We sell pool gear online, and customers keep asking for a robotic cleaner that does the floor, the walls and the waterline of a family pool. Think pools up to 12 x 6 m and 3 m deep, chlorinated or salt, in full sun. I want at least three passes over the floor in a 2-hour run, at least 14 m³/h through clean filters, dirt caught down to 0.1 mm, and room for 2 kg of wet debris. It plugs into the poolside supply we already buy: 30 V DC, 180 W, with its own switch and a keyed two-pole outlet. That stands 3 m back from the middle of a long side. The machine has to be IP68.

People will heave it out full of water, so allow 250 N on whatever they grab, and they'll drag it in by the cable, so allow 100 N there. Keep it under 12 kg without the cable. Emptying must work from above, without tools and without turning a wet machine over. No opening over a spinning impeller may let an 8 mm rod through; kids will try.

Everything goes out by courier, and returns kill our margin. Ready to ship, the machine must fit 600 x 500 x 400 mm inside the carton (cable and supply get their own space) and survive a 60 cm drop in it. Parts that wear should be things we can post and the owner can fit with a screwdriver. We plan 20,000 a year and want to sell at about 700 euros, so it should cost us no more than 180 to make, without the supply. How and where it's made is up to you.

**Design reasoning**

**1. What the pool asks of the machine**

- Climbing sets the layout. On a wall the machine hangs on friction, so its weight under water matters more than its 12 kg limit in air.
- Lifting: 250 N, or 125 N a side.
- Pressure: 3 m of water is 0.3 bar. The dry housing is tested at 0.35 bar.
- Cable: 8.5 m to the far corner, 3 m down and 3 m to the supply make 14.5 m. We take 18 m.

**2. The pump also presses the machine onto the wall**

A side-discharge pump would move the water but give no push. An upright propeller in the middle draws water through the floor and throws it out of the top.

- The propeller is 70 mm, with 48 mm pitch, at 2,800 rpm. Without slip it moves 0.048 × 46.7 × 0.00367 m² = 8.2 l/s, or 30 m³/h. We count on a little over half, 16 m³/h.
- At 0.05 bar that is 22 W of water power. The 100 W motor gives 0.3 N·m, or 88 W at the shaft.
- The jet's thrust is 1000 × 0.00444 × 1.21 = 5.4 N. The flooded machine is trimmed to about 0.4 kg (3.9 N) heavier than water. Thrust alone then needs a friction coefficient of 0.73; suction under the belly helps.
- So the rollers, handle bar and covers flood. Foam behind one side plate and two steel weights behind the other level the machine. The climbing rings are open-cell PVA sponge, which soaks full and gives no lift.
- With a lid open, an 8 mm rod could reach the propeller from below, through the 24 mm between motor box and duct. So a fixed guard lies there, with the grille's rings and spokes: its widest gap is 29 − 20 − 1.8 = 7.2 mm. It is pressed onto the pump's three screw bosses, and the duct's foot, 0.5 mm above it, keeps it down.

**3. One drive motor, two tracks**

Two gearmotors would steer like a tank. The second adds 0.98 kg; in the same housing that takes the underwater weight from 0.4 to 1.4 kg, far beyond the thrust. It also needs another seal and bridge circuit, which the 180 euros argue against. One motor drives the near track, and the rollers carry torque to the far one.

- The pulley turns at 60 rpm. Its 16 teeth against the rollers' 18 give 53 rpm, and rings of 44 mm radius give 14.7 m/min.
- Need: 20 N of pull × 0.044 m × 16/18 = 0.8 N·m, plus 0.5 for the brush. The motor is rated at 3 N·m, and the board limits it to that.
- Without guide wheels the track would wrap 57° of the pulley, under three teeth. Two a side raise that to 152°, nearly seven.
- The TPU track is moulded about 1% short and stretched on, which saves a tensioner.
- A gear train of 24, 37 and 14 teeth turns the middle brush at 103 rpm. Its tips move at 18 m/min, faster than the machine travels, so they sweep.
- Wet bearings are plain acetal or HDPE with about 0.3 mm of play for grit.

**4. One dry housing**

Separately canned motors would need more covers and gaskets. One PP-GF30 box holds both motors and the board; only two shafts and a connector pass its wall.

- At 0.35 bar the cover sees 85 × 225 × 0.035 = 670 N, or 48 N on each of 14 screws. The EPDM gasket is squeezed by a fifth.
- A 3 mm aluminium bracket carries both motors and spreads their heat over the box's ceiling. If the carton's foam limits a drop to 40 g, 2.5 kg of motors pull with about 1 kN. Their common centre lies 27 mm toward the drive, almost in line with two of the three screws, so each of those two takes up to 480 N. The screws bite about 11 mm deep.
- The 316 output shaft runs in a 6802 bearing and a lip seal. A loose 8 mm hexagonal pin drives the pulley, so track pull doesn't reach that bearing. The acetal socket bears over 30 mm; at 6 N·m, twice the board's limit, its pressure peaks near 19 MPa.

**5. Two filters, lifted out from above**

A bag under the belly means turning the machine over. Instead, a filter stands on each side of the motor box under a hinged lid.

- Each holds 255 × 139 × 30 mm, or 1.06 l, between pleated 50 micron panels.
- The floor slots are offset and together sweep 216 mm. Flaps keep dirt in when the pump stops, and valves in the belly drop the water on lifting.

**6. The handle floats, lifts and folds**

A fixed handle high enough to work as a float would stand 473 mm tall on a machine of 430 x 415 mm, and none of the three fits the carton's 400 mm side. This one leans 73.5° either way, which brings the height to 342 mm.

- Foam-filled floats at its ends keep the top up on a wall.
- The pivots slide in slots and lock diagonally, 36 mm apart, so the machine drifts sideways along the waterline.
- Lifted at its middle, the 33 mm ASA bar sees 125 N × 155 mm = 19 N·m, or 11 MPa.
- At each end, 11 N·m over 16.5 mm puts about 330 N on each of two screws.

**7. Cable and electronics**

- Cable: a clamp holds it in a TPU elbow, whose collar passes the pull to a clip under the cover. A slip-ring swivel takes out twist.
- Power: the pump takes 113 W and the drive 36 W, 149 W together. Stalled at 6 N·m, the drive would take 72 W, making 185 W. So the board limits it to 1.5 A, which is 36 W and its rated 3 N·m, and the pump keeps its push on a wall.
- Board: it has a 7 A fuse, a gyroscope, a thermistor and a current shunt, but no encoders. The plugs have two, three and four poles, wired at the outer ones only, so a plug on the wrong socket closes no circuit.
- Bought: motors, bearings, seals, slip ring, connectors, filter cloth and screws.

**Making, at 20,000 a year**

- Injection moulding: ASA for covers and handle, which stand in the sun; PP-GF30 for chassis, box, propeller, its guard and filter carriers; acetal for wheels, gears and latches; TPU and TPE for soft parts. Walls are mostly 2.5 to 3 mm with 0.6 to 1° of draft. Slides form the side holes.
- Extruded and sawn: roller tubes, brush tube and handle bar. They need a constant section.
- Pressed EPDM: gasket, flaps and valves. Foam is moulded to shape.
- Metal: bracket stamped and bent; shaft turned, broached and ground; pin and weights sawn; springs wound.

**Assembly and service**

1. Press the bearing and pump seal into the box. Fit the gearmotor with its bracket and shaft, then drive seal, pump motor and board. Close and pressure-test.
2. Fit valves, brush, motor box, guard and propeller into the chassis.
3. Hang pivots and locks in the top cover and screw it on. Add grille, cable, filters and lids.
4. Fit gear, pin, rollers, pulleys, guide wheels, tracks and supports, then trim pieces, retainers and side plates.
5. Build the handle onto its pivots.

The brush mats close with dovetail tabs. The sponge rings are endless and sit over the mats' ends, so changing either means taking out the roller.

**Check against the brief**

- Pool size and cable: met, 14.5 m needed of 18.
- Walls and waterline: to be tested.
- Salt water and sun: to be tested. The springs and trim weights are 316 steel, as 304 may pit in a salt pool.
- Three passes: to be tested. 14.7 × 0.216 = 3.2 m²/min gives five in 2 hours, before turns and overlap.
- 14 m³/h: to be tested; 16 expected, less what the guard under the propeller costs.
- 0.1 mm dirt: missed. The 50 micron cloth stops it, but some water can pass the gaps round the lids and under the filters, which can rise 0.5 mm under their lids. A soft seal that follows each filter up has to be worked out.
- 2 kg of debris: missed for loose leaves. The 2.1 l hold 2 kg only of debris at least as dense as water, such as sand and silt. More room makes the filters and the machine bigger, so we ask the buyer: may leaves be emptied sooner?
- 180 W: not shown yet. With the drive stalled, 113 + 36 = 149 W leaves 31 W for the cable. At 6 A its 36 m of wire may have 0.86 Ω, so each core needs at least 0.73 mm² of copper; none is chosen yet. The board must also cut off a jammed pump.
- Supply's outlet: the plug is keyed and has two poles; its fit is to be checked.
- IP68: to be tested.
- 250 N lift: the bar is at 11 MPa; its seats, the pivots and the top cover are to be tested. People also grab a float or a lid, so each must be pulled with 250 N too, and strengthened if it gives.
- 100 N on the cable: to be tested, at the clamp and the swivel.
- Under 12 kg: expected, about 10.5 kg by estimate.
- Emptying from above: met. The handle must lean away from the lid being opened.
- 8 mm rod: met, the widest gap is 7.2 mm, both in the grille above the propeller and in the guard below it, which stays in place when a lid is open. The guard's cost in flow, and so in thrust on a wall, is to be tested.
- Carton: met, about 520 x 435 x 342 mm with the handle folded the longer way.
- Drop: to be tested. The carton leaves (400 − 342) / 2 = 29 mm for foam above and below. At a usual cushion factor of about 3 that gives 600 × 3 / 29 = 62 g, not 40, and about 750 N on each of the two pump screws. Their hold must be worked out for that, or the foam made thicker on a lower machine.
- Wear parts by screwdriver: met for tracks, mats and rings; the middle brush and the motor box are posted whole.
- 180 euros: not costed yet, so still open. The single drive motor, moulded bearings and missing tensioner and encoders serve it.

Weak spots: wall grip has little in hand; if the rings slip, more foam must lighten the machine under water. One motor can't steer the tracks apart, so coverage leans on the handle's skew. The track's 45 N preload goes slack above 90 N of pull, or 2.4 N·m at the pulley, so teeth may jump before a stall, even one held to 3 N·m. The board's limit must fall below 2.4 N·m, or the preload rise above 3 / 0.0267 / 2 = 56 N, with a margin for the TPU's relaxation.

The model below has neither the extra room for leaves nor the filters' seals. It can't be released until the buyer has answered on the leaves, the seals are made, the track's preload, cable cores, foam and cost are settled, and the tests listed above are passed, with 250 N on the handle, floats and lids among them.

design.py (build123d, millimetres) builds the pieces and their assembly, and ends with product, the parts list, where each made piece names the folder of its shop programs. Its other words: bodies: what moves as one, the first standing still; joins: how the copies of a body hold; joints: a tree, each at 0 in the pose drawn; after: joints that move first; holds_by: the pair that keeps a setting, or hand, or load; stops: copies that meet at the end of a range; couples: gears, screws, belts and cables; rolls: how it runs on the floor; springs: their two ends; cables: drawn only; order: each copy with the way it comes from, and how far; show: about six seconds of the product at work; comes_out: pulls right out; along: threaded on before the wire is fixed; limbs: a latch, tab or flap that bends as part of its piece; yearly: how many are made in a year; spec: the ratings, loads, sizes and flows of such a product; turn: leaves its place by turning; drives: what moves each axis; tools: tool points with their payload. Part 1 of 4:

FILE: design.py
"""X is the way of travel, Y runs across, Z is up."""

import functools
import math

from build123d import *


# Sizes that end in _Y are distances from the middle plane. An outline is a list of corners (x, y, radius).

# Moulding
WALL, SKIN_WALL, RIB, DRAFT, DEEP_DRAFT = 2.5, 3, 1.8, 1, 0.6
CORNER_R, ROOT_R = 1.25, 0.8  # inside corners between walls, and the roots of ribs and posts
SHUT_OFF_DRAFT = 4  # of an edge along which the mould's halves shut on each other
PLAY = 0.3  # running play on a diameter, wide enough for grit
SPREAD = 1.2  # the extra length of a slot, which takes up what two mouldings shrink apart
BOSS_D, PILOT_D, CLEAR_D, WIDE_CLEAR_D = 9, 3.3, 4.6, 5.3  # for 4.2 thread-forming screws
SMALL_BOSS_D, SMALL_PILOT_D, SMALL_CLEAR_D = 7.5, 2.7, 3.9  # for 3.5 screws
FINE_BOSS_D, FINE_PILOT_D, FINE_CLEAR_D = 7, 2.3, 3.2  # for 2.9 screws

# Axes
ROLLER_X, ROLLER_Z = 171, 44
GUIDE_X, GUIDE_Z = 66, 126
MODULE, PULLEY_GEAR_TEETH, SPOKED_TEETH, PINION_TEETH = 2, 24, 37, 14
PINION_SHIFT, BACKLASH = 0.2, 0.3
BRUSH_Z = 28
SPOKED_Z = BRUSH_Z + MODULE * (PINION_TEETH + SPOKED_TEETH) / 2
PULLEY_Z = SPOKED_Z + MODULE * (SPOKED_TEETH + PULLEY_GEAR_TEETH) / 2
HANDLE_Z, HANDLE_LEAN, HANDLE_STEP = 210, 73.5, 9
NEAR_PIVOT_X, FAR_PIVOT_X = 0.5 * HANDLE_STEP, 4.5 * HANDLE_STEP  # locked diagonally
HINGE_X, HINGE_Z, LID_SWING = 158, 100, 70

# Chassis
BELLY_Z, CHASSIS_WALL, CHASSIS_Y, FENDER_Y = 15, 3, 141, 153.6
FENDER_X, FENDER_Z, LIP_Z = 183, 94.5, 88
TUB = [(116, BELLY_Z, 7), (124, 62, 30), (139, FENDER_Z - CHASSIS_WALL, 12)]
CHEEK_X, CHEEK_Z = 136, 78
RIM_Z, RIM_FOOT_X = 174, 104
BULKHEAD, BULKHEAD_LEAD = [(57, 158), (57, 226.5), (55, 226.5, 1), (54.6, 230), (52.6, 232.6), (45, 236.2)], 4
RIM = [(88, 151, 12), (30, RIM_Z, 6)]
TUNNEL_X, TUNNEL_Z = 31, 59
INTAKE_X, INTAKE_Y, INTAKE_SIZE, CHIMNEY_Z = 88, -43, (18, 130), 28
DRAIN_X, DRAIN_Y, DRAIN_D, DRAIN_STEM_D = 78, 80, 62, 5
MOUNT_X, MOUNT_Y, MOUNT_PILOT, BEARING_EAR_Z = 23, 131, 2, 36
LEDGE_Z, LEDGE_X, LEDGE_Y, TONGUE_XS = 26, (24, 116), 186, (35, 105)
POST_D, POST_BORE, POST_Y, POST_BOSS_Y = 22, 17.5, 184, 160
JOURNAL_D = 16
SUPPORT_SCREW_X, SUPPORT_SCREW_PITCH, SUPPORT_FOOT, SUPPORT_FOOT_Y, SUPPORT_SOCKET_Y = 104, 14, (18, 28), 158, 166
COVER_SCREW_X, COVER_SCREW_Z = 46, 160
TRIM_X, TRIM_Z, TRIM_SIZE, TRIM_BACK_Y, TRIM_PEG_D, TRIM_WEIGHT = 66, 54, (50, 50), (166, 190), 12, (18, 48.5)
LUG_Y, KNUCKLE_D, KNUCKLE_LENGTH, HINGE_PIN_D = (117.5, 124.5), 8, 8, 3

# Top cover
COVER_Y, COVER_FOOT_Z, SHOULDER_Z = 156.3, 83, 222
CROWN_Z, EAVES_Y, EAVES_Z, TOP_X, TOP_WALL_Z = 262, 132, 249, 44, 238.5
SEAM = [(TOP_X, 280), (TOP_X + 0.7, 243, 6), (58, 232, 10), (59, 169, 8), (90, 168, 12), (113, 134, 40), (119, 106, 20), (133, 95, 5), (134.5, 70)]
LAP_DEPTH, LAP_THICK, LAP_WIDTH, LEDGE_END_Y = 4.7, 1.8, 4, 128  # the lip that the lids shut over
LAP_FLARE = 3  # the lip widens downward by so much along the seam's upright stretch
LAP = [*SEAM[:3], (SEAM[3][0] + LAP_FLARE, *SEAM[3][1:]), *SEAM[4:]]
AIR_VENT_Y, AIR_VENT_WIDTH, AIR_VENT_Z = 74, 4, 250
COVER_ARCH = [(101, 70), (86, 143, 6), (36, 152, 4), (24, 169, 10)]
POD_X, POD_Z = 56, 239
SLOT_SIZE, VENT_X, VENT_PITCH, VENT_WIDTH, VENT_Z = (108, 16), 26, 7.2, 4.2, (222, 235)
POCKET_X, POCKET_FOOT_Z, WEB_Y, SILL_Z = 54.3, 160, (146.4, 149.4), 224.5
WINDOW_X, WINDOW_Z, WINDOW_SIZE = 21, 186, (6, 3.5)
DUCT_D, DUCT_Z, GRILLE_D, GRILLE_Z, GRILLE_SCREW = 73, 204, 80, 255.5, (31, -32)
GRILLE_RINGS, GRILLE_SPOKES, GRILLE_HUB = (20, 29), 12, (8, 13)  # no cell passes a rod of 8
CABLE_Y, CABLE_D, CORE_D, SLEEVE_D, SLEEVE_LENGTH = 58, 10, 6.5, 11, 28
ELBOW_Z, ELBOW_BEND, ELBOW_TURN, ELBOW_MOUTH, ELBOW_RIB_D = 259.5, 30, 80, 11, 19.5
SWIVEL_D, SWIVEL_LENGTH, SWIVEL_NOSE, CAP_D, CAP_Z, BALL_D = 31, 58, 12, 34.6, (-13, 12), 47
SPINDLE_D, SPINDLE_Z, SPINDLE_LEAD, SWIVEL_SEAL, SLIP_RING_Z, SLIP_RING_D, ROTOR_D, ROTOR_Z = 15, (-17, 16), 0.8, (21, 4), (18, 38), 12.5, 5, 11
CHAMBER_D, CHAMBER_MOUTH_D, CORE_GRIP, LEADS_D = 11, 9.3, 16, 3.5  # where the leads are spliced and potted
LEAD_Y, SWIVEL_X, BALL_X, PLUG_END_X = 255, -145, -25, 45
ELBOW_D, ELBOW_FOOT_D, ELBOW_SEAT_Z = 14.5, 30, 258.5
ELBOW_HOLE_D, ELBOW_END_Z, CLIP_Z, CLIP_THICK, CLIP_MOUTH = 23, 239, 255, 3, 13.3
CLAMP_BORE, CLAMP_WIDTH, CLAMP_BAND = 13.9, 7, 0.6

# Lid: the front is lofted through profiles (x, z) at these distances from the middle
LID_GAP, LID_PULL = 0.2, 30
LID_STATIONS = (0, 68, 116, 134, 160)
LID_LINES = [  # a corner radius, then one point a station
    (0, [(30, 263), (30, 259.5), (30, 253), (30, 249), (30, 243)]),  # under the seam
    (30, [(80, 256.5), (80, 255), (76, 250.5), (72, 247.5), (70, 242)]),  # crown
    (7, [(101, 245), (99, 245), (94, 244.5), (91, 243), (89, 238)]),  # brow
    (0, [(103, 232), (102, 232), (99, 231), (99, 230), (97, 228)]),  # top of the scoop
    (0, [(117, 179), (115, 191), (117, 188), (124, 194), (122, 195)]),  # wave crease
    (0, [(141, 157), (136, 165), (122, 184), (126.5, 190.5), (124.5, 191.5)]),  # foot of the step
    (0, [(144, 158), (139, 166), (125, 185), (129, 192), (127, 193)]),  # top of the step
    (60, [(158, 145), (155, 149), (149, 154), (151, 154), (148, 154)]),  # belly
    (8, [(174, 128), (172, 125), (169, 118), (167, 115), (161, 112)]),  # nose
    (0, [(163, 107), (163, 107), (163, 106), (162, 105), (150, 103)]),  # finger hollow
    (0, [(154, 88), (154, 88), (154, 88), (151, 88), (128, 88)]),  # skirt
]
STEP_FOOT, STEP_TOP = 5, 6  # their places among the lines
LID_FLANK = [(156.3, 40), (154.8, 178, 20), (130, 228)]  # (y, depth along the pull)
LID_STEP = [(40, 145), (150, 203), (150, 280), (40, 280)]  # the flank steps in above this line
RECESS_Z, RECESS_Y, RECESS_TOP_Y = 244.5, 30, 72
RECESS = [(RECESS_Y, RECESS_Z, 14), (RECESS_TOP_Y + 14, CROWN_Z + 8)]
LATCH_SLOT, LATCH_SLOT_WIDTH, LATCH_TRAVEL, LATCH_WIDTH, LATCH_THICK = (52, 84), 9.4, 6, 26, 3

# Side plate
PLATE_Y, PLATE_RIB_Y, WING_Y, FLANGE_Y, PLATE_RIM_Y = 200, 191, 188.3, 184, 156.6
BAND_Z, BAND_SLOPE, PLATE_FOOT_Z, FLANGE_FOOT_Z = 41, 2.4, 19, 100
PLATE_FACE = [(181, BAND_Z, 0), (183, 58, 12), (84, 68, 48), (80, 136, 12), (0, 164, 20)]
PLATE_EDGE = [(205, BAND_Z - BAND_SLOPE * (PLATE_Y - FLANGE_Y), 0), (204, 75, 32), (105, 87, 36), (100, 151, 24), (0, 187, 30)]
PLATE_CROWN = (0, 0.42, 0.76, 0.94, 1)  # share of the way from face to edge, at even depths
PLATE_SCREW_X, PLATE_SCREW_Z, PLATE_SEAT_Y, RECESS_D = 130, 53, 190, 10
FIN_X, FIN_Z, FIN_SEAT_Y, FIN_PEGS, FIN_PEG_D = 183, 43, 191.5, ((189, 38.5), (189, 30.5)), 3.4
FIN_BLADES = [(1.4, 0, 15, 37), (7, 48, 21, 31)]  # place, turn, reach, drop

# Handle: outlines are (across the arm, along the arm)
ARM_WIDTH, ARM_SCREW_U, ARM_BOSS_Y, ARM_STEP_U = 31, 164, 179.5, (70, 82)
HUB_Y, ARM_Y, ARM_SEAM_Y, ARM_LOW_Y, ARM_HIGH_Y, HOUSING_END_Y = 161, 167, 177, 186, 192, 64
CRADLE = [(0, 160, 22), (76, 236, 17), (0, 298, 4)]
CRADLE_MOUTH = [(32, 236, 15), (54, 253, 3), (54, 305)]
FLOAT = [(0, 164, 19), (71.7, 235.7, 14), (49, 254, 20), (21, 263, 5), (11, 253, 6)]
FLOAT_FACE = [(12, 191, 9), (64, 236, 10), (47, 249, 20), (21, 258.5, 3), (10, 248.5, 8)]
FLOAT_WALL, FLOAT_TONGUE, FLOAT_RIDGE_Y = 2, 1.5, 197
BAR_U, BAR_D, BAR_SEAT, BAR_PORT_PITCH, BAR_BLEND = 198, 33, 3, 22, (5, 7)
SEAT_THICK, SEAT_RIBS, SEAT_RIB_Y = 4, (2.2, 2.5), 82  # floor of the bar's seat, and its ribs across and along the arm
FLOAT_STEP_Y = SEAT_RIB_Y + 0.8
DRAIN_HOLE = (54, 234)
PIVOT_D, PIVOT_TIP_D, PIVOT_TIP_Y, WING_R = 11, 7, 179.8, 12.5
PIVOT_WIDTH, PIVOT_LIP, PIVOT_TOOTH, PIVOT_HEAD_Y, PIVOT_NECK_Y = 23, 12, 3.2, (147.6, 151.6), 157.5
STOP_Y, STOP_R = 172, 6.1  # floor of the hub and foot of its lug
LOCK_Y, LOCK_WIDTH, COMB_Y, COMB_Z, NOTCH_WIDTH = (142.7, 144.8), 100, 152, 191, 4.4
LOCK_HOOK_X, LOCK_HOOK_Y, LOCK_HOOK_SIZE, SPRING_Y, SPRING_PEG = 9, 153.5, (5, 1), 148.4, (4.84, 5)
BUTTON_X, BUTTON_Z, LOCK_TRAVEL = 17, (230.5, 241), 4

# Track and rollers
TRACK_Y, BELT_THICK, TOOTH_HEIGHT, LUG_HEIGHT = (157.5, 179.5), 4, 3.5, 6.5
TRACK_PRELOAD = 0.8  # the free track lies so far inside each wheel: it is 1% short, and pulls with about 45 N when fitted
WHEEL_TEETH, PULLEY_TEETH, WHEEL_R, GUIDE_D = 18, 16, 30, 51
PULLEY_R = WHEEL_R * PULLEY_TEETH / WHEEL_TEETH
FLANGE_D, WHEEL_Y, AXLE_D, AXLE_Y, HUB_HEX, END_PLAY = 64, (157, 180, 183), 12, 191, 20, 0.7
TUBE_D, TUBE_WALL, TUBE_Y, KEY_WIDTH, KEY_HEIGHT, KEYS = 44, 3, 154, 3, 1.5, 6
FLUTE_R, FLUTE_WIDTH, PORT_R, PORT_D = 16.2, 8, 18, 6.5  # the rollers flood and drain through these
MAT_THICK, FIN_ROWS, FIN_R, END_FIN_R, END_FIN_Y, RIB_PITCH = 2.5, 12, 43.5, 38, 148.5, 13.7
FIN_FLAPS, FIN_SLIT, FIN_SLIT_R = 8, 1, 31
MAT_SEAM_X, MAT_TAB, MAT_TABS = -1.5, (4.2, 5, 9), 21  # depth, neck and head of a tab
RING_Y = (110, 139)
GEAR_Y = (144, 154)
BRUSH_Y, BRUSH_HEX, BRUSH_BORE, BRUSH_CORE_D, BRUSH_JOURNAL_D, BRUSH_ROWS = 124, 18, 14, 25, 17, 6
SLEEVE_Y, BRUSH_PIN_Y, BRUSH_PIN_D, COLLAR_Y, EAR_THICK = 112, 117, 3, 137.5, 3
PIN_HEX, PIN_Y = 8, (128.5, PLATE_RIB_Y - 0.5)  # a rib of the side plate keeps it in

# Motor unit
BOX_X, BOX_Y, BOX_Z, BOX_WALL = 43, 113, (80, 180), 3.5
BOX_FLANGE, BOX_FLANGE_THICK, BOX_COVER_THICK = 11, 4.5, 3.5
BOX_SCREWS = [(sx * (BOX_X + 5), y) for sx in (1, -1) for y in range(-80, 81, 40)] + [(x, sy * (BOX_Y + 5)) for sy in (1, -1) for x in (-36, 36)]
GASKET_INSET, GASKET_SIZE, GROOVE_SIZE = 0.6, (1.9, 2.5), (3, 2)
GEARHEAD_Y, GEARHEAD_SIZE, GEARHEAD_BOLTS, GEARMOTOR_D, GEARMOTOR_LENGTH = 104.5, 60, 70, 58, 69
MOTOR_SHAFT_D, MOTOR_SHAFT_Y, CROSS_PIN_Y, SHAFT_D, SHAFT_Y = 8, 117.5, 113.5, 15, (109, 137.5)
SHAFT_BORE_DEPTH, SHAFT_CHAMFER, SHAFT_LEAD, CROSS_PIN_D = 9.5, 0.5, (0.8, 1.5), 3
SOCKET_DEPTH, SOCKET_DRILL_D, SOCKET_DRILL_DEPTH, SOCKET_MOUTH_D = 9.5, 8.2, 11.5, 9.6
BEARING_Y, BEARING_D, BEARING_WIDTH, BEARING_PRESS, DRIVE_SEAL_Y, DRIVE_BOSS_D, NOSE_D, NOSE_LENGTH = 119, 24, 5, 0.02, 131, 31.5, 21.8, 7  # bearing 6802
PUMP_D, PUMP_LENGTH, PUMP_BOLTS, PUMP_FLANGE_THICK, PUMP_PILOT_D, PUMP_SEAL_Z = 68, 88, 82, 5, 16, 188
BRACKET_THICK, BRACKET_BEND, BRACKET_WIDTH, BRACKET_TIP_WIDTH, BRACKET_WAIST_Y, BRACKET_END_Y = 3, 3, 70, 50, -8, 48
PROPELLER_D, PROPELLER_Z, PROPELLER_PITCH, BLADE_SPAN, PUMP_SHAFT_Z, DRIVE_PIN_Z = 70, (202, 230), 48, 100, (208, 222), 204.8
BLADES, BLADE_THICK, BLADE_Z, PROPELLER_HUB_D = 3, 2.6, 209, 15
GUARD_Z, GUARD_CUP_Z, GUARD_HOLE_D = (200.5, 203.5), 186, 18
BOARD_Y, BOARD_Z, BOARD_SIZE, BOARD_HOLES, BOARD_THICK = 70, 158, (70, 68), (61, 59), 1.6
INLET, INLET_THREAD, PLUG_TAIL, SACHET_Y, SACHET_SIZE = (-12, 90), (16, 8), (33, 29), 72, (55, 45)

# Filters
FILTER_X, FILTER_SIZE, FILTER_WALL, PANEL_DEPTH, PANEL_FLANGE = 84, (260, 144, 54), 2.5, 12, 2
FILTER_KEY, FILTER_FORK = (6, 32, 3.6), 7.2
CATCH_X, CATCH_Z, CATCH_WIDTH, CATCH_HEIGHT, LOOP_LEG, LOOP_BAR, LOOP_TAB = 78, 12, 11, 0.8, (5.5, 1.6), 4, 14
BARB_XS, BARB_WIDTH, BARB_Z, PLUG_YS, PLUG_X, PLUG_D = (-90, 0, 90), 12, 21, (-50, 0, 50), 11.7, 3
GRIP_Z, PLEATS = 241, 20
FLAP_WIDTH, FLAP_THICK, FLAP_ROOT, FLAP_LIFT = 29, 1.2, -7, 65


# Outlines and features

def slope(length, degrees):
    return length * math.tan(math.radians(degrees))


def polar(radius, degrees):
    return radius * math.cos(math.radians(degrees)), radius * math.sin(math.radians(degrees))


def both(half):
    """An outline from its right half."""
    return [*half, *((-c[0], *c[1:]) for c in reversed(half) if c[0])]


def oblong(width, height, radius=0, at=(0, 0)):
    return [(at[0] + sx * width / 2, at[1] + sy * height / 2, radius) for sx, sy in ((1, -1), (1, 1), (-1, 1), (-1, -1))]


def between(x0, x1, y0, y1, radius=0):
    return oblong(x1 - x0, y1 - y0, radius, ((x0 + x1) / 2, (y0 + y1) / 2))


def hexagon(flats):
    return [polar(flats / math.sqrt(3), a) for a in range(0, 360, 60)]


def sketch(corners, inset=0.0, z=0.0):
    """The face inside an outline, moved in all round by inset."""
    if sum(a[0] * b[1] - a[1] * b[0] for a, b in zip(corners, [*corners[1:], corners[0]])) < 0:
        corners = corners[::-1]
    points, bends = [Vector(c[0], c[1], z) for c in corners], []
    for k, corner in enumerate(corners):
        come, go = (points[k] - points[k - 1]).normalized(), (points[(k + 1) % len(points)] - points[k]).normalized()
        turn = math.atan2(come.cross(go).Z, come.dot(go))
        inward = Vector(0, 0, 1).cross(come + go).normalized()
        tip = points[k] + inward * (inset / math.cos(turn / 2))
        radius = max(corner[2] - math.copysign(1, turn) * inset, 0.8) if len(corner) > 2 and corner[2] else 0
        leg, rise = radius * abs(math.tan(turn / 2)), math.copysign(radius / math.cos(turn / 2) - radius, turn)
        bends.append((tip - come * leg, tip + inward * rise, tip + go * leg))
    edges = []
    for bend, following in zip(bends, [*bends[1:], bends[0]]):
        if (bend[0] - bend[2]).length > 1e-6:
            edges.append(Edge.make_three_point_arc(*bend))
        edges.append(Edge.make_line(bend[2], following[0]))
    return Face(Wire(edges))


class Pad(BasePartObject):
    """An outline extruded from z0 to z1. It narrows that way by its draft; edge rounds its far end."""

    def __init__(self, corners, z0, z1, draft=DRAFT, inset=0.0, edge=0.0, mode=Mode.ADD):
        solid = extrude(sketch(corners, inset), abs(z1 - z0), dir=(0, 0, 1), taper=draft, mode=Mode.PRIVATE).solid()
        if edge:
            solid = solid.fillet(edge, solid.faces().sort_by(Axis.Z)[-1].edges())
        super().__init__((solid if z1 > z0 else solid.mirror(Plane.XY)).translate((0, 0, z0)), mode=mode)


class Turned(BasePartObject):
    """An outline (radius, z) revolved about Z."""

    def __init__(self, corners, mode=Mode.ADD):
        super().__init__(revolve(Plane.XZ * sketch(corners), Axis.Z, mode=Mode.PRIVATE).solid(), mode=mode)


class Post(Turned):
    """A round boss, or a cored hole, of diameter d at z0. It narrows toward z1 by its draft; lead chamfers its far end."""

    def __init__(self, d, z0, z1, draft=DEEP_DRAFT, lead=0.0, mode=Mode.ADD):
        r = d / 2 - slope(abs(z1 - z0), draft)
        end = [(r, z1 - math.copysign(lead, z1 - z0)), (r - lead, z1)] if lead else [(r, z1)]
        super().__init__([(0, z0), (d / 2, z0), *end, (0, z1)], mode)


class Oval(Pad):
    """A Post that is drawn out along x and along y by so much."""

    def __init__(self, d, longer, z0, z1, mode=Mode.ADD):
        super().__init__(oblong(d + longer[0], d + longer[1], d / 2 - 0.02), z0, z1, DEEP_DRAFT, mode=mode)


class Pilot(Turned):
    """The cored hole of a thread-forming screw, with its lead-in at z0."""

    def __init__(self, d, z0, z1):
        lead = math.copysign(0.5, z1 - z0)
        super().__init__([(0, z0), (d / 2 + 0.5, z0), (d / 2, z0 + lead), (d / 2 - slope(abs(z1 - z0), DEEP_DRAFT), z1), (0, z1)], Mode.SUBTRACT)


def corners(part, where=lambda point: True, inside=True):
    """The sharp inside edges of a part, or its outside ones, whose middle lies where asked."""
    faces, found = {}, []
    for face in part.faces():
        for edge in face.edges():
            faces.setdefault(edge, []).append(face)
    for edge, pair in faces.items():
        if len(pair) == 2 and edge.length > 0.01 and where(point := edge @ 0.5):
            a, b = (face.normal_at(point) for face in pair)
            if a.dot(b) < 0.8 and (pair[0].distance_to(point + b * 0.02) < pair[0].distance_to(point - b * 0.02)) == inside:
                found.append(edge)
    return found


def level(*heights):
    return lambda point: any(abs(point.Z - z) < 0.01 for z in heights)


CUT, KEEP = Mode.SUBTRACT, Mode.INTERSECT
TURNS = (Location(), Rot(0, 0, 180))  # front and rear
SIDES = [turn * Location(Plane.XZ) for turn in TURNS]  # near and far: x along, y up, z out from the middle
FLIP = Rot(180, 0, 0)
ACROSS = Plane(origin=(0, 0, 0), x_dir=(0, 0, 1), z_dir=(-1, 0, 0))  # a section of a side: x out from the middle, y up


def station(z):
    """A workplane that puts a piece's origin at that distance from the robot's middle, or at that height."""
    return Plane.XY.offset(-z)


def wall_y(z):
    return CHASSIS_Y + slope(z - BELLY_Z, DEEP_DRAFT)


def cover_y(z):
    return COVER_Y - slope(z - COVER_FOOT_Z, DEEP_DRAFT)


# Chassis and covers

def chassis_body(inset=0.0):
    """The tub with its high side walls, as one block."""
    with BuildPart() as body:
        with Locations(Plane.XZ):
            Pad(both([*TUB, (FENDER_X + 20, FENDER_Z - CHASSIS_WALL), (FENDER_X + 20, 245)]), -FENDER_Y, FENDER_Y, 0, inset)
        with Locations(Plane.YZ):
            Pad(both([(wall_y(0), 0), (wall_y(255), 255)]), -220, 220, 0, inset, mode=KEEP)
        Pad(oblong(2 * TUNNEL_X, 2 * FENDER_Y + 40), BELLY_Z - 1, TUNNEL_Z + inset, DRAFT, -inset, edge=6 + inset, mode=CUT)
    return body.part


def chassis_room():
    """The inside of the tub, with its corners rounded."""
    with BuildPart() as room:
        add(chassis_body(CHASSIS_WALL))
        fillet(corners(room.part, lambda point: point.Z < FENDER_Z + 1 and abs(point.X) < FENDER_X, inside=False), CHASSIS_WALL / 2)
    return room.part


def fender_coves():
    """They round the corners between the side walls and the underside of the fenders."""
    under = FENDER_Z - CHASSIS_WALL
    wall = [(wall_y(under - 4) - 1, under - 4), (wall_y(under - 4), under - 4), (wall_y(under), under, CHASSIS_WALL / 2), (CHASSIS_Y + 5, under), (CHASSIS_Y + 5, under + 1), (CHASSIS_Y, under + 1)]
    with BuildPart() as coves:
        with Locations(*TURNS), Locations(Plane.YZ):
            for sx in (1, -1):
                Pad(wall, sx * (RIM_FOOT_X - 1), sx * FENDER_X, 0)
        with Locations(Plane.XZ):
            Pad(both([*TUB, (FENDER_X - 10, under), (FENDER_X - 10, FENDER_Z)]), -FENDER_Y, FENDER_Y, 0, mode=KEEP)
    return coves.part


def rim_outline(foot):
    return both([(RIM_FOOT_X + (FENDER_Z - foot) * 0.28, foot), *RIM])


def chassis_side():
    """What stands out of a side wall: posts, bosses and ledges."""
    root = CHASSIS_Y - 0.5
    with BuildPart() as side:
        for x, z, end in ((0, SPOKED_Z, POST_BOSS_Y), (GUIDE_X, GUIDE_Z, POST_Y), (-GUIDE_X, GUIDE_Z, POST_Y)):  # hollow posts of the spoked gear and the guide wheels
            with Locations((x, z)):
                Post(POST_D, root, end, lead=0.5)
                Post(POST_BORE, end, wall_y(z + 10), mode=CUT)
                Post(BOSS_D, root, POST_BOSS_Y)
                Pilot(PILOT_D, POST_BOSS_Y, root + 2)
        with Locations((0, PULLEY_Z)):
            Post(JOURNAL_D + 6, root, GEAR_Y[1] - PLAY)
        for sx in (1, -1):
            with Locations((sx * SUPPORT_SCREW_X, ROLLER_Z)):  # socket that takes the torque of a roller support
                Pad(oblong(SUPPORT_FOOT[0] + 5.2, SUPPORT_FOOT[1] + 7.6, 4, (0, -1.2)), root, SUPPORT_SOCKET_Y, DEEP_DRAFT)
                Pad(oblong(*SUPPORT_FOOT, 4), SUPPORT_SOCKET_Y, root, DEEP_DRAFT, 0.08, mode=CUT)
            with Locations(*((sx * SUPPORT_SCREW_X, ROLLER_Z + sz * SUPPORT_SCREW_PITCH / 2) for sz in (1, -1))):
                Post(BOSS_D, root, SUPPORT_FOOT_Y, lead=0.5)
                Pilot(PILOT_D, SUPPORT_FOOT_Y, root + 1)
            with Locations((sx * COVER_SCREW_X, COVER_SCREW_Z)):
                Post(BOSS_D + 1, root, cover_y(COVER_SCREW_Z + 5) - WALL)
                Pilot(PILOT_D, cover_y(COVER_SCREW_Z + 5) - WALL, root + 1)
            with Locations((sx * TRIM_X, TRIM_Z)):
                Post(TRIM_PEG_D, root, WING_Y - 14, lead=1)
                Post(TRIM_PEG_D - 5, WING_Y - 14, root + 1.5, mode=CUT)
            Pad(between(*sorted(sx * x for x in LEDGE_X), LEDGE_Z - 1.6, LEDGE_Z + 1.6), root, LEDGE_Y, DEEP_DRAFT)
            for x in TONGUE_XS:
                Pad(oblong(9, 2.2, 0, (sx * x, LEDGE_Z)), LEDGE_Y, LEDGE_Y + 6)
    return side.part


def chassis_floor():
    """Chimney, filter guides, hinge lugs and cheeks of one end."""
    floor, sill = BELLY_Z + CHASSIS_WALL - 0.5, FENDER_Z - 0.5
    with BuildPart() as end:
        Pad(oblong(*INTAKE_SIZE, 3, (INTAKE_X, INTAKE_Y)), floor, CHIMNEY_Z, inset=-2.9)
        for y in (-118, 40, 118):
            Pad(between(TUNNEL_X + 1, FENDER_X, y - 1.3, y + 1.3), floor, TUNNEL_Z - 8, DEEP_DRAFT)
            Pad(oblong(FILTER_SIZE[2], 6, 0, (FILTER_X, y)), TUNNEL_Z - 8, CHIMNEY_Z, DEEP_DRAFT, -0.65, mode=CUT)
        add(chassis_body(1), mode=KEEP)
        for x, sy in ((FILTER_X - FILTER_FORK / 2, 1), (FILTER_X + FILTER_FORK / 2, 1), (FILTER_X, -1)):  # a fork takes the filter's key; turned round, it stands on the single guide
            Pad(between(x - 1.3, x + 1.3, *sorted((sy * (FILTER_SIZE[0] / 2 + PLAY), sy * (CHASSIS_Y - 1.5)))), floor, TUNNEL_Z - 8, DEEP_DRAFT)
        for sy in (1, -1):
            with BuildPart():
                with Locations(Plane.XZ):
                    half = KNUCKLE_D / 2
                    Pad([(HINGE_X - half - 0.3, sill), (HINGE_X + half + 0.3, sill), (HINGE_X + half, HINGE_Z + half, half - 0.1), (HINGE_X - half, HINGE_Z + half, half - 0.1)], -130, 130, 0)
                Pad(between(HINGE_X - 10, HINGE_X + 10, *sorted(sy * y for y in LUG_Y)), sill, HINGE_Z + KNUCKLE_D, mode=KEEP)
            with BuildPart():
                Pad(between(CHEEK_X, FENDER_X, *sorted((sy * (FENDER_Y - WALL), sy * (FENDER_Y - 0.1)))), FENDER_Z - 1, CHEEK_Z - 1)
                with Locations(Plane.XZ):
                    Pad([(CHEEK_X + 1, FENDER_Z), (CHEEK_X + 8, CHEEK_Z, 5), (FENDER_X - 6, CHEEK_Z, 5), (FENDER_X - 1, FENDER_Z)], -160, 160, 0, mode=KEEP)
    return end.part


def chassis_rim():
    """The rim on which the top cover's skirt lies, and the bulkhead that shuts the handle's slot off from the pump."""
    face, (half, foot), top = LOCK_Y[0] - PLAY, BULKHEAD[0], BULKHEAD[-1][1]
    with BuildPart() as rim:
        Pad(rim_outline(FENDER_Z - CHASSIS_WALL + 0.5), CHASSIS_Y, FENDER_Y, inset=0.05)
        Pad(rim_outline(FENDER_Z - 14), FENDER_Y, wall_y(RIM_Z), inset=CHASSIS_WALL, edge=CORNER_R, mode=CUT)
        Pad(both(BULKHEAD), CHASSIS_Y - 2, face)
        with Locations(ACROSS):
            Pad([(0, 0), *((cover_y(z) - WALL - 0.05, z) for z in (0, top + 1)), (0, top + 1)], -FENDER_X, FENDER_X, 0, mode=KEEP)
            Pad([(face, top - BULKHEAD_LEAD), (face + 1, top + 1), (face - 1, top + 1)], -half, half, 0, mode=CUT)  # lead-in behind the lock
            for sx in (1, -1):  # lands that meet the cover's ribs
                lands = [(LOCK_Y[0] - 0.15 + slope(POD_Z - z, DEEP_DRAFT), z) for z in (foot + 4, SHOULDER_Z)]
                Pad([(face - 1, foot + 4), *lands, (face - 1, SHOULDER_Z)], sx * (half - 2), sx * (half - 0.2), 0)
    return rim.part


def on_side_wall(point):
    """The roots of the posts, sockets and ledges, but for the pegs on which the trim weights seat."""
    face = wall_y(RIM_Z if point.Z > FENDER_Z else point.Z)
    peg = math.dist((abs(point.X), point.Z), (TRIM_X, TRIM_Z)) < TRIM_PEG_D
    return abs(abs(point.Y) - face) < 0.01 and point.Z < COVER_SCREW_Z - 8 and abs(point.Z - FENDER_Z) > 4 and not peg


def make_chassis():
    with BuildPart() as chassis:
        add(chassis_body())
        with Locations(Plane.XZ):
            Pad(both([(FENDER_X - 2, 0), (FENDER_X - 2, FENDER_Z), (RIM_FOOT_X, FENDER_Z), *RIM]), -FENDER_Y, FENDER_Y, 0, mode=KEEP)
        for side in SIDES:
            add(side * chassis_rim())
        with Locations(*TURNS):  # fenders over the rollers, with their lips
            Pad(between(RIM_FOOT_X - 1, FENDER_X, -FENDER_Y, FENDER_Y), FENDER_Z, FENDER_Z - CHASSIS_WALL, 0)
            Pad(between(FENDER_X - WALL, FENDER_X, -FENDER_Y, FENDER_Y), FENDER_Z - CHASSIS_WALL, LIP_Z)
        fillet(corners(chassis.part, lambda point: abs(point.X) > FENDER_X - WALL - 0.1), ROOT_R)
        add(fender_coves())
        add(chassis_room(), mode=CUT)
        side, end = chassis_side(), chassis_floor()
        with Locations(*SIDES):
            add(side)
            with Locations((0, PULLEY_Z)):
                Post(JOURNAL_D + 0.2, GEAR_Y[1], CHASSIS_Y - 4, mode=CUT)
        with Locations(*TURNS):
            add(end)
            # Intake slot, drain ports and the posts of motor unit and brush bearings
            Pad(oblong(*INTAKE_SIZE, 3, (INTAKE_X, INTAKE_Y)), BELLY_Z, CHIMNEY_Z + 1, inset=-PLAY, mode=CUT)
            with Locations((DRAIN_X, DRAIN_Y)):
                Post(DRAIN_STEM_D, BELLY_Z - 1, BELLY_Z + 4, 0, mode=CUT)
                with PolarLocations(DRAIN_D / 4 + 1, 5):
                    Post(DRAIN_D / 4, BELLY_Z - 1, BELLY_Z + 4, 0, mode=CUT)
            with Locations((MOUNT_X, MOUNT_Y), (MOUNT_X, -MOUNT_Y)):
                Post(BOSS_D, TUNNEL_Z + 1, BOX_Z[0] + MOUNT_PILOT, lead=0.5)
                Post(BOSS_D, TUNNEL_Z + 1, BEARING_EAR_Z)
                Pilot(PILOT_D, BOX_Z[0] + MOUNT_PILOT, TUNNEL_Z + 4.5)
                Pilot(PILOT_D, BEARING_EAR_Z, TUNNEL_Z - 0.5)
        with Locations(*SIDES), Locations((HINGE_X, HINGE_Z), (-HINGE_X, HINGE_Z)):
            Post(HINGE_PIN_D - 0.03, LUG_Y[0] - 1, LUG_Y[1] + 1, 0, mode=CUT)
        fillet(corners(chassis.part, lambda point: abs(point.Y) < CHASSIS_Y - 1 and point.Z < BOX_Z[0]), ROOT_R)
        fillet(corners(chassis.part, on_side_wall), ROOT_R)
    return chassis.part


def cover_profile():
    """Across the robot: skirt, shoulder and crown."""
    return both([(cover_y(40), 40), (cover_y(SHOULDER_Z), SHOULDER_Z, 12), (EAVES_Y + 1, EAVES_Z, 6), (0, CROWN_Z + 11.5, 680)])


def grille_seat(inset, z0, z1, mode):
    Post(GRILLE_D + 0.6 + 2 * inset + 2 * slope(z0 - GRILLE_Z, DRAFT), z0, z1, DRAFT, mode=mode)
    with Locations(*TURNS), Locations(GRILLE_SCREW):
        Post(11.6 + 2 * inset + 2 * slope(z0 - GRILLE_Z, DRAFT), z0, z1, DRAFT, mode=mode)


def cover_body(inset=0.0):
    """The arch with its two pods, before the seam is cut."""
    with BuildPart() as body:
        with Locations(Plane.YZ):
            Pad(cover_profile(), -150, 150, 0, inset)
        with BuildPart() as pods:
            with Locations(Plane.XZ):
                Pad(both([(POD_X + 1, 180), (POD_X, POD_Z, 12)]), -170, 170, 0, inset)
            with Locations(Plane.YZ):
                Pad(both([(cover_y(170), 170), (cover_y(POD_Z), POD_Z + 0.01, 0)]), -70, 70, 0, inset, mode=KEEP)
        grille_seat(inset, CROWN_Z + 2, GRILLE_Z - inset, CUT)
        with Locations((0, CABLE_Y)):
            Post(ELBOW_FOOT_D + 1 + 2 * inset, CROWN_Z + 2, ELBOW_SEAT_Z - inset, DRAFT, mode=CUT)
    return body.part


def cover_windows():
    """Slot, vents and lock opening of one side, as the slide forms them."""
    outside, inside = COVER_Y + 1, COVER_Y - 6
    with BuildPart() as windows:
        Pad(oblong(*SLOT_SIZE, 4, (0, HANDLE_Z)), outside, inside, 0)
        for foot, depth in ((VENT_Z[0], cover_y(VENT_Z[0]) - WALL), (SILL_Z, LOCK_Y[0] - PLAY)):
            Pad(between(-BUTTON_X - PLAY, BUTTON_X + PLAY, foot, EAVES_Z), outside, depth, DEEP_DRAFT, -0.15)
        for sx in (1, -1):
            for k in range(4):
                top = VENT_Z[1] - (3.5 if k == 3 else 0)
                Pad(oblong(VENT_WIDTH, top - VENT_Z[0], 1, (sx * (VENT_X + k * VENT_PITCH), (top + VENT_Z[0]) / 2)), outside, inside, 0)
            Pad(oblong(*WINDOW_SIZE, 0.8, (sx * WINDOW_X, WINDOW_Z)), outside, inside, 0)
            with Locations((sx * COVER_SCREW_X, COVER_SCREW_Z)):
                Post(CLEAR_D, outside, inside, 0)
    return windows.part


def cover_frame():
    """Behind the slot of the far side: a sill and two webs bear the pivot, and two ribs tie them down and close the pocket."""
    slot_top, back, cheek = HANDLE_Z + SLOT_SIZE[1] / 2, LOCK_Y[1] + PLAY, BUTTON_X + 3.2
    with BuildPart() as frame:
        Pad(between(-cheek, cheek, back, COVER_Y), POD_Z, slot_top, DEEP_DRAFT)
        Pad(between(-BUTTON_X, BUTTON_X, WEB_Y[1], WEB_Y[1] + 2), slot_top, VENT_Z[0], mode=CUT)
        Pad(between(-POCKET_X - 1, POCKET_X + 1, *WEB_Y), POD_Z, slot_top, DEEP_DRAFT)
        for sx in (1, -1):
            Pad(between(*sorted((sx * POCKET_X, sx * (POCKET_X + 3.4))), LOCK_Y[0], COVER_Y), POD_Z, POCKET_FOOT_Z, DEEP_DRAFT)
        with Locations(Plane.XZ):
            Pad(rim_outline(FENDER_Z), -COVER_Y - 1, 0, 0, -LID_GAP, mode=CUT)
    return frame.part


def under_lids(inset):
    """What lies so far under the skin of cover and lids at the seam."""
    with BuildPart() as room:
        with Locations(Plane.YZ):
            Pad(cover_profile(), -150, 150, 0, inset)
            Pad(both(RECESS), -150, 150, 0, LAP_DEPTH - inset - SKIN_WALL - LID_GAP, mode=CUT)
    return room.part


def lap_outline(inset=0.0):
    """How far the lip reaches under the lids: beyond the seam at the sides, and as a straight ledge across the top."""
    foot, end = TOP_WALL_Z - 1, LEDGE_END_Y - 0.5 + inset
    with BuildPart() as reach:
        with Locations(Plane.XZ):
            Pad(both(LAP), -170, 170, 0, inset - LAP_WIDTH)
        with BuildPart(mode=CUT):
            with Locations(*TURNS):
                Pad(between(TOP_X + LAP_WIDTH - 0.1, 80, -COVER_Y, COVER_Y), CROWN_Z, foot, inset=-inset)
            with Locations(Plane.YZ):
                Pad(both([(end, foot), (end + slope(CROWN_Z - foot, SHUT_OFF_DRAFT), CROWN_Z)]), -90, 90, 0, mode=KEEP)
    return reach.part


def cover_lap():
    """The rim along each seam, with the lip that a lid shuts over; across the top an apron hangs from the lip."""
    outer, inner = under_lids(LAP_DEPTH), under_lids(LAP_DEPTH + LAP_THICK)
    with BuildPart() as lap:
        with Locations(Plane.YZ):
            Pad(cover_profile(), -150, 150, 0, 1)
        with Locations(Plane.XZ):
            Pad(both(SEAM), -170, 170, 0, mode=KEEP)
        add(outer)
        add(lap_outline(), mode=KEEP)
        with BuildPart(mode=CUT):
            add(inner)
            with Locations(*TURNS):
                Pad(between(TOP_X + LAP_WIDTH - 1.8, 80, 1 - LEDGE_END_Y, LEDGE_END_Y - 1), CROWN_Z, TOP_WALL_Z, DEEP_DRAFT, mode=CUT)
        with Locations(Plane.XZ):
            Pad(both(SEAM), -170, 170, 0, WALL, mode=CUT)
        Box(400, 400, 2 * (FENDER_Z + LID_GAP), mode=CUT)
    return lap.part


def air_vents():
    """The air under cover and lids leaves here as the robot sinks."""
    with BuildPart() as vents:
        with GridLocations(2 * TOP_X + 3, 2 * AIR_VENT_Y, 2, 2):
            Pad(oblong(9, AIR_VENT_WIDTH), CROWN_Z, AIR_VENT_Z, SHUT_OFF_DRAFT, -0.2)
    return vents.part


def latch_notches():
    """The core rises through the lip, under the rim that a latch hooks."""
    with BuildPart() as notches:
        with Locations(*TURNS):
            Pad(between(DUCT_D / 2 + WALL + 1, TOP_X + 1.4, -LATCH_WIDTH / 2 - 1.7, LATCH_WIDTH / 2 + 1.7), TOP_WALL_Z - 1, RECESS_Z + LATCH_THICK + 0.3, SHUT_OFF_DRAFT)
    return notches.part


def make_top_cover():
    with BuildPart() as cover:
        add(cover_body())
        with Locations(Plane.XZ):
            Pad(both(SEAM), -170, 170, 0, mode=KEEP)
        with BuildPart(mode=CUT):
            add(cover_body(WALL))
            frame = cover_frame()
            with Locations(*TURNS):
                add(frame, mode=CUT)
        add(cover_lap())
        Box(400, 400, 2 * COVER_FOOT_Z, mode=CUT)
        with Locations(Plane.XZ):
            Pad(both(COVER_ARCH), -170, 170, 0, mode=CUT)
        with Locations(*SIDES):
            add(cover_windows(), mode=CUT)
        # Outlet duct, grille bosses and the seat of the cable's clip
        Post(DUCT_D + 2 * WALL + 1.2, GRILLE_Z - 1, DUCT_Z)
        Post(DUCT_D + 1, DUCT_Z, GRILLE_Z, 0.55, mode=CUT)
        with Locations(*TURNS):
            with Locations(GRILLE_SCREW):
                Post(SMALL_BOSS_D, GRILLE_Z - 1, GRILLE_Z - 14)
                Pilot(SMALL_PILOT_D, GRILLE_Z, GRILLE_Z - 12)
            Pad(between(DUCT_D / 2 + WALL + 1, TOP_X + 5, -LATCH_WIDTH / 2 - 1, LATCH_WIDTH / 2 + 1), RECESS_Z - SKIN_WALL - LID_GAP, RECESS_Z + LATCH_THICK + 0.3, mode=CUT)
        add([latch_notches(), air_vents()], mode=CUT)
        with Locations((0, CABLE_Y)):
            Post(ELBOW_FOOT_D + 3, ELBOW_SEAT_Z - 1.5, CLIP_Z, 3)
            Post(ELBOW_HOLE_D, CLIP_Z, CROWN_Z, 0, mode=CUT)
    return cover.part


def eased(values, y):
    """A smooth curve through one value a lid station, without overshoot."""
    steps = [b - a for a, b in zip(LID_STATIONS, LID_STATIONS[1:])]
    rates = [(b - a) / h for a, b, h in zip(values, values[1:], steps)]
    leans = [0, *(2 * p * q / (p + q) if p * q > 0 else 0 for p, q in zip(rates, rates[1:])), rates[-1]]
    k = sum(y > s for s in LID_STATIONS[1:-1])
    t = (y - LID_STATIONS[k]) / steps[k]
    return (1 - t) ** 2 * ((1 + 2 * t) * values[k] + t * steps[k] * leans[k]) + t * t * ((3 - 2 * t) * values[k + 1] + (t - 1) * steps[k] * leans[k + 1])


def lid_profile(y, inset):
    """The step's inside corner is rounded: at its foot on the outer skin, and behind its top on the inner one."""
    notch = STEP_TOP if inset == SKIN_WALL else STEP_FOOT
    front = [(eased([p[0] for p in line], abs(y)), eased([p[1] for p in line], abs(y)), CORNER_R + inset if k == notch else radius) for k, (radius, line) in enumerate(LID_LINES)]
    return [*front, (30, 60)]


LID_FRAME = Plane(origin=(0, 0, 0), x_dir=(0, 1, 0), z_dir=(math.cos(math.radians(LID_PULL)), 0, math.sin(math.radians(LID_PULL))))  # z is the mould's pull


@functools.cache
def lid_body(inset=0.0):
    with BuildPart() as body:
        loft([Plane.XZ * sketch(lid_profile(y, inset), inset, y) for y in range(-LID_STATIONS[-1], LID_STATIONS[-1] + 1, 10)])
        with Locations(LID_FRAME), Locations(Plane.XZ):
            Pad(both(LID_FLANK), -320, 100, 0, inset, mode=KEEP)
        with BuildPart(mode=CUT):
            with Locations(Plane.XZ):
                Pad(LID_STEP, -170, 170, 0, -inset)
            with Locations(LID_FRAME), Locations(Plane.XZ):
                Pad(both(LID_FLANK), -330, 110, 0, inset + 1, mode=CUT)
        with Locations(Plane.YZ):
            Pad(both([(170, 40), (170, SHOULDER_Z - 18), (EAVES_Y - 17, EAVES_Z + 22)]), 0, 200, 0, inset, mode=KEEP)
            Pad(both(RECESS), 0, 130, 0, -inset, mode=CUT)
    return body.part


def lid_rim():
    """What lies behind the seam and under the lid's lower edge."""
    foot = FENDER_Z + LID_GAP
    return [(0, 280), *((c[0] + LID_GAP, c[1] + LID_GAP, *c[2:]) for c in SEAM[:-2]), (SEAM[-2][0] + 0.9, foot), (220, foot), (220, 0), (0, 0)]


def make_lid():
    with BuildPart(Plane(origin=(-HINGE_X, 0, -HINGE_Z))) as lid:
        r, axis = KNUCKLE_D / 2, Pos(HINGE_X, 0, HINGE_Z) * Rot(0, -LID_PULL, 0)
        bead = [(r, -r, r - 0.1), (r, r + 0.15), (-r, r, r - 0.1), (-r - 1.2, -r - 0.5)]
        add(lid_body())
        with Locations(axis * SIDES[0]):  # bead along the foot
            Pad(bead, -LUG_Y[0], LUG_Y[0], 0)
        add(lid_body(SKIN_WALL), mode=CUT)
        with Locations(axis * SIDES[0]):  # hinge knuckles
            for sy in (1, -1):
                Pad(bead, sy * (LUG_Y[0] - KNUCKLE_LENGTH), sy * (LUG_Y[1] + KNUCKLE_LENGTH), 0)
        with Locations(Plane.XZ):
            Pad(lid_rim(), -170, 170, 0, mode=CUT)
        Pad(between(*LATCH_SLOT, -LATCH_SLOT_WIDTH / 2, LATCH_SLOT_WIDTH / 2), RECESS_Z - 4, RECESS_Z + 1, 0, mode=CUT)
        with Locations((HINGE_X, 0, HINGE_Z)), Locations(*SIDES):
            Pad(oblong(KNUCKLE_D + 1.4, 20, r + 0.6, (0, r + 0.7 - 10)), LUG_Y[0] - PLAY, LUG_Y[1] + PLAY, 0, mode=CUT)
            Post(HINGE_PIN_D + 0.2, LUG_Y[0] - KNUCKLE_LENGTH - 0.5, COVER_Y, 0, mode=CUT)
    return lid.part


def plate_outline(share):
    return both([tuple(a + (b - a) * share for a, b in zip(face, edge)) for face, edge in zip(PLATE_FACE, PLATE_EDGE)])


def plate_body(inset=0.0):
    """The crowned plate on its deep flange, with the seats of the corner fins."""
    step = (PLATE_Y - FLANGE_Y) / (len(PLATE_CROWN) - 1)
    with BuildPart() as body:
        sections = []
        for k, share in enumerate(PLATE_CROWN):
            outline = plate_outline(share)
            foot = BAND_Z - BAND_SLOPE * step * k
            outline[0], outline[-1] = (outline[0][0], foot), (outline[-1][0], foot)
            left = 1 - k / (len(PLATE_CROWN) - 1)
            sections.append(sketch(outline, inset * (1 - 0.7 * left), PLATE_Y - step * k - inset * left))
        loft(sections)
        flange = PLATE_RIM_Y - 4 - inset
        Pad(plate_outline(1), flange, FLANGE_Y, DEEP_DRAFT, inset - slope(FLANGE_Y - flange, DEEP_DRAFT))
        for sx in (1, -1):
            Pad(oblong(60, 60, 2, (sx * (FIN_X + 30), FIN_Z - 30)), PLATE_Y + 1, FIN_SEAT_Y - inset, DRAFT, -inset - 0.2, mode=CUT)
    return body.part


PLATE_RIBS = [oblong(length, RIB, 0, (0, z)) for length, z in ((230, 48), (160, 76), (156, 104))] + [oblong(RIB, 97, 0, (x, 97)) for x in (-40, 0, 40)]


def flange_notch(reach=220):
    """The flange stops above the fenders and the track."""
    foot = PLATE_RIM_Y - 10
    with BuildPart() as notch:
        Pad(between(-reach, reach, -reach, FLANGE_FOOT_Z), foot, WING_Y, SHUT_OFF_DRAFT, -slope(WING_Y - foot, SHUT_OFF_DRAFT))
    return notch.part


def make_side_plate():
    with BuildPart(station(WING_Y)) as plate:
        add(plate_body())
        add(plate_body(SKIN_WALL), mode=CUT)
        for rib in PLATE_RIBS:
            Pad(rib, PLATE_Y - 1, PLATE_RIB_Y)
        add(flange_notch(), mode=CUT)
        Pad(oblong(440, 440), PLATE_RIM_Y - 10, PLATE_RIM_Y, 0, mode=CUT)
        Pad(both([(220, -10), (220, LEDGE_Z), (153, LEDGE_Z), (146, PLATE_FOOT_Z)]), WING_Y - 1, PLATE_Y, 0, mode=CUT)
        for sx in (1, -1):
            for x in TONGUE_XS:
                Pad(oblong(11, 3, 0.8, (sx * x, LEDGE_Z)), WING_Y, PLATE_Y, 0, mode=CUT)
            for x, z, seat in ((GUIDE_X, GUIDE_Z, POST_BOSS_Y), (PLATE_SCREW_X, PLATE_SCREW_Z, PLATE_SEAT_Y)):
                with Locations((sx * x, z)):
                    Post(RECESS_D + 4.4, PLATE_Y - 1, seat, lead=0.5)
                    Post(RECESS_D, PLATE_Y, seat + WALL, mode=CUT)
                    Post(CLEAR_D, seat, seat + WALL, 0, mode=CUT)
            with Locations(*((sx * x, z) for x, z in FIN_PEGS)):
                Post(FIN_PEG_D, WING_Y, PLATE_Y, 0, mode=CUT)
    return plate.part


# Handle

def arm_outline():
    half = ARM_WIDTH / 2
    return both([(half, -half, half - 0.1), (half, CRADLE[0][1] + half, 14), *CRADLE[1:]])


def housing_body(inset=0.0):
    with BuildPart() as body:
        Pad(both(CRADLE), ARM_SEAM_Y, HOUSING_END_Y + inset, DEEP_DRAFT, inset, edge=4 - inset)
        Pad(both([arm_outline()[0], (ARM_WIDTH / 2, BAR_U)]), ARM_SEAM_Y, ARM_Y + inset, DRAFT, inset, edge=3.5 - inset)
        with Locations((0, BAR_U)):
            Post(BAR_D + 0.4 + 2 * inset, HOUSING_END_Y, HOUSING_END_Y + BAR_SEAT + inset * SEAT_THICK / WALL, mode=CUT)
    return body.part


def housing_ribs():
    """They carry the bar's moment into the cradle."""
    across, half = BAR_U + BAR_D / 2 + 1, SEAT_RIBS[1] / 2
    with BuildPart() as ribs:
        for outline in (oblong(130, SEAT_RIBS[0], 0, (0, across)), between(-half, half, CRADLE[0][1], across)):
            Pad(outline, HOUSING_END_Y + 1, SEAT_RIB_Y, DEEP_DRAFT)
        add(housing_body(1), mode=KEEP)
    return ribs.part

def make_float_housing():
    ring = ARM_WIDTH / 2 - WALL
    with BuildPart(station(ARM_SEAM_Y)) as housing:
        add(housing_body())
        add(housing_body(WALL), mode=CUT)
        Pad(both(CRADLE_MOUTH), ARM_SEAM_Y + 1, HOUSING_END_Y - 1, DEEP_DRAFT, mode=CUT)
        for u in range(40, ARM_SCREW_U - 20, 30):
            Pad(oblong(ARM_WIDTH - 3, 1.6, 0, (0, u)), ARM_Y + 1.5, ARM_SEAM_Y - 1)
        with Locations((0, ARM_SCREW_U)):
            Post(BOSS_D, ARM_Y + 1, ARM_BOSS_Y)
            Pilot(PILOT_D, ARM_BOSS_Y, ARM_Y + 1.5)
        add(housing_ribs())
        # Hub, with the lug that meets the pivot's wings
        Post(PIVOT_D + 6, ARM_Y + 1, ARM_SEAM_Y - PLAY)
        Post(ARM_WIDTH - 2, ARM_Y + 1, STOP_Y + WALL)
        Post(ARM_WIDTH - 0.8, ARM_Y + 2.4, HUB_Y)
        Post(2 * ring, HUB_Y, STOP_Y, mode=CUT)
        Pad([polar(r, -90 + sx * (90 - HANDLE_LEAN)) for r, sx in ((STOP_R, 1), (14.5, 1), (14.5, -1), (STOP_R, -1))], STOP_Y + 0.5, HUB_Y + 0.2, DEEP_DRAFT)
        Post(PIVOT_D + 0.1, STOP_Y, ARM_SEAM_Y, mode=CUT)
        with Locations((0, BAR_U)):  # the collar that blends into the bar, and the ports through which the bar floods and drains
            r, (spread, rise) = BAR_D / 2 + 0.2, BAR_BLEND
            Turned([(r, HOUSING_END_Y + 0.5), (r + spread, HOUSING_END_Y + 0.5), (r + spread, HOUSING_END_Y), (r + 1.5, HOUSING_END_Y - 0.3, 3),
                    (r + 1.3, HOUSING_END_Y - rise), (r + slope(rise, DRAFT), HOUSING_END_Y - rise)])
            with GridLocations(10, 16, 2, 2):
                Post(5, HOUSING_END_Y, HOUSING_END_Y + 8, 0, mode=CUT)
        for sx in (1, -1):
            with Locations((sx * BAR_PORT_PITCH / 2, BAR_U)):
                Post(SMALL_CLEAR_D, HOUSING_END_Y, HOUSING_END_Y + 8, 0, mode=CUT)
            with Locations((sx * DRAIN_HOLE[0], DRAIN_HOLE[1])):
                Post(7, HOUSING_END_Y - 1, HOUSING_END_Y + 3, 0, mode=CUT)
    return housing.part


def arm_cover_body(inset=0.0):
    with BuildPart() as body:
        Pad(arm_outline(), ARM_SEAM_Y, ARM_HIGH_Y - inset, DRAFT, inset, edge=4 - inset)
        step = [(-40, ARM_LOW_Y), (ARM_STEP_U[0], ARM_LOW_Y, 6), (ARM_STEP_U[1] + 2, ARM_HIGH_Y + 1), (-40, ARM_HIGH_Y + 1)]
        with Locations(Plane.YZ):
            Pad(step, -20, 20, 0, -inset, mode=CUT)
    return body.part


def arm_cover_window():
    """The float's cap stands through it."""
    tip = CRADLE_MOUTH[1][0]
    with BuildPart() as window:
        Pad(both([*FLOAT_FACE[:2], (tip - 5, 247.5, 2), (tip - 1, 252.4), (tip - 1, 305)]), ARM_SEAM_Y - 1, ARM_HIGH_Y + 1, SHUT_OFF_DRAFT, -1.65)
    return window.part


def make_arm_cover():
    with BuildPart(station(ARM_SEAM_Y)) as cover:
        add(arm_cover_body())
        add(arm_cover_body(WALL), mode=CUT)
        add(arm_cover_window(), mode=CUT)
        for u, face, seat, hole in ((0, ARM_LOW_Y, ARM_SEAM_Y, PIVOT_TIP_D + PLAY), (ARM_SCREW_U, ARM_HIGH_Y, ARM_BOSS_Y, CLEAR_D)):
            with Locations((0, u)):
                Post(RECESS_D + 4.4, face - 1, seat)
                Post(RECESS_D, face, seat + WALL, mode=CUT)
                Post(hole, seat, face, 0, mode=CUT)
        for u, face in ((25, ARM_LOW_Y), (145, ARM_HIGH_Y)):  # ribs that centre the cover in the arm
            Pad(oblong(ARM_WIDTH - 4, 1.8, 0, (0, u)), face - 2, ARM_SEAM_Y, DEEP_DRAFT)
            Pad(oblong(ARM_WIDTH - 2 * WALL - 0.2, 1.4, 0, (0, u)), ARM_SEAM_Y, ARM_SEAM_Y - 3)
    return cover.part


def float_cap_body(inset=0.0):
    under = ARM_HIGH_Y - WALL - PLAY
    with BuildPart() as body:
        Pad(both(FLOAT), ARM_SEAM_Y, under - inset, DRAFT, inset, edge=2.9 - inset)
        with BuildPart():
            Pad(both(FLOAT_FACE), under - 4, FLOAT_RIDGE_Y + 1, DRAFT, inset)
            with Locations(Plane.XZ):
                Pad(both([(80, ARM_SEAM_Y), (80, ARM_HIGH_Y - 1), (12, FLOAT_RIDGE_Y)]), -300, 0, 0, inset, mode=KEEP)
    return body.part


def make_float_cap():
    with BuildPart(station(ARM_SEAM_Y)) as cap:
        add(float_cap_body())
        add(float_cap_body(FLOAT_WALL), mode=CUT)
        fillet(corners(cap.part), ROOT_R)
        Pad(both(FLOAT), ARM_SEAM_Y, ARM_SEAM_Y + FLOAT_TONGUE + 0.1, inset=FLOAT_WALL / 2, mode=CUT)
    return cap.part


def float_body(inset=0.0):
    end = HOUSING_END_Y + WALL + PLAY
    with BuildPart() as body:
        Pad(both(FLOAT), ARM_SEAM_Y, end + inset, DEEP_DRAFT, inset)
        Pad(between(-90, 90, 140, BAR_U + BAR_D / 2 + 7), end - 1, FLOAT_STEP_Y + inset, 10, -inset, edge=3, mode=CUT)  # room for the ribs and screws of the bar's seat
        fillet(corners(body.part, lambda point: point.Z < ARM_SEAM_Y - 1, inside=False), 2.9 - inset)
    return body.part


def make_float_shell():
    with BuildPart(station(ARM_SEAM_Y)) as shell:
        add(float_body())
        Pad(both(FLOAT), ARM_SEAM_Y, ARM_SEAM_Y + FLOAT_TONGUE, inset=FLOAT_WALL / 2 + 0.03)  # shear joint of the weld
        Pad(both(FLOAT), ARM_SEAM_Y + FLOAT_TONGUE, ARM_SEAM_Y, 0, FLOAT_WALL, mode=CUT)
        add(float_body(FLOAT_WALL), mode=CUT)
    return shell.part


def make_float_core():
    """Closed-cell foam: the float can't fill with water."""
    with BuildPart(station(ARM_SEAM_Y)) as core:
        Pad(both(FLOAT), ARM_SEAM_Y, FLOAT_STEP_Y + FLOAT_WALL, DRAFT, FLOAT_WALL + 0.05, edge=2.5)
        Pad(both(FLOAT), ARM_SEAM_Y, ARM_HIGH_Y - WALL - PLAY - FLOAT_WALL, DRAFT, FLOAT_WALL + 0.05, edge=2.5)
    return core.part


def bar_section():
    with BuildSketch() as section:
        Circle(BAR_D / 2)
        Circle(BAR_D / 2 - WALL, mode=CUT)
        with GridLocations(BAR_PORT_PITCH, 0, 2, 1):  # screw ports
            Circle(SMALL_BOSS_D / 2)
        with GridLocations(BAR_D - 2 * WALL - 1.5, 0, 2, 1):
            Rectangle(3, 5.5)
        with GridLocations(BAR_PORT_PITCH, 0, 2, 1):
            Circle(SMALL_PILOT_D / 2, mode=CUT)
    return section.sketch


def make_handle_bar():
    with BuildPart() as bar:
        extrude(bar_section(), HOUSING_END_Y + BAR_SEAT, both=True)
    return bar.part
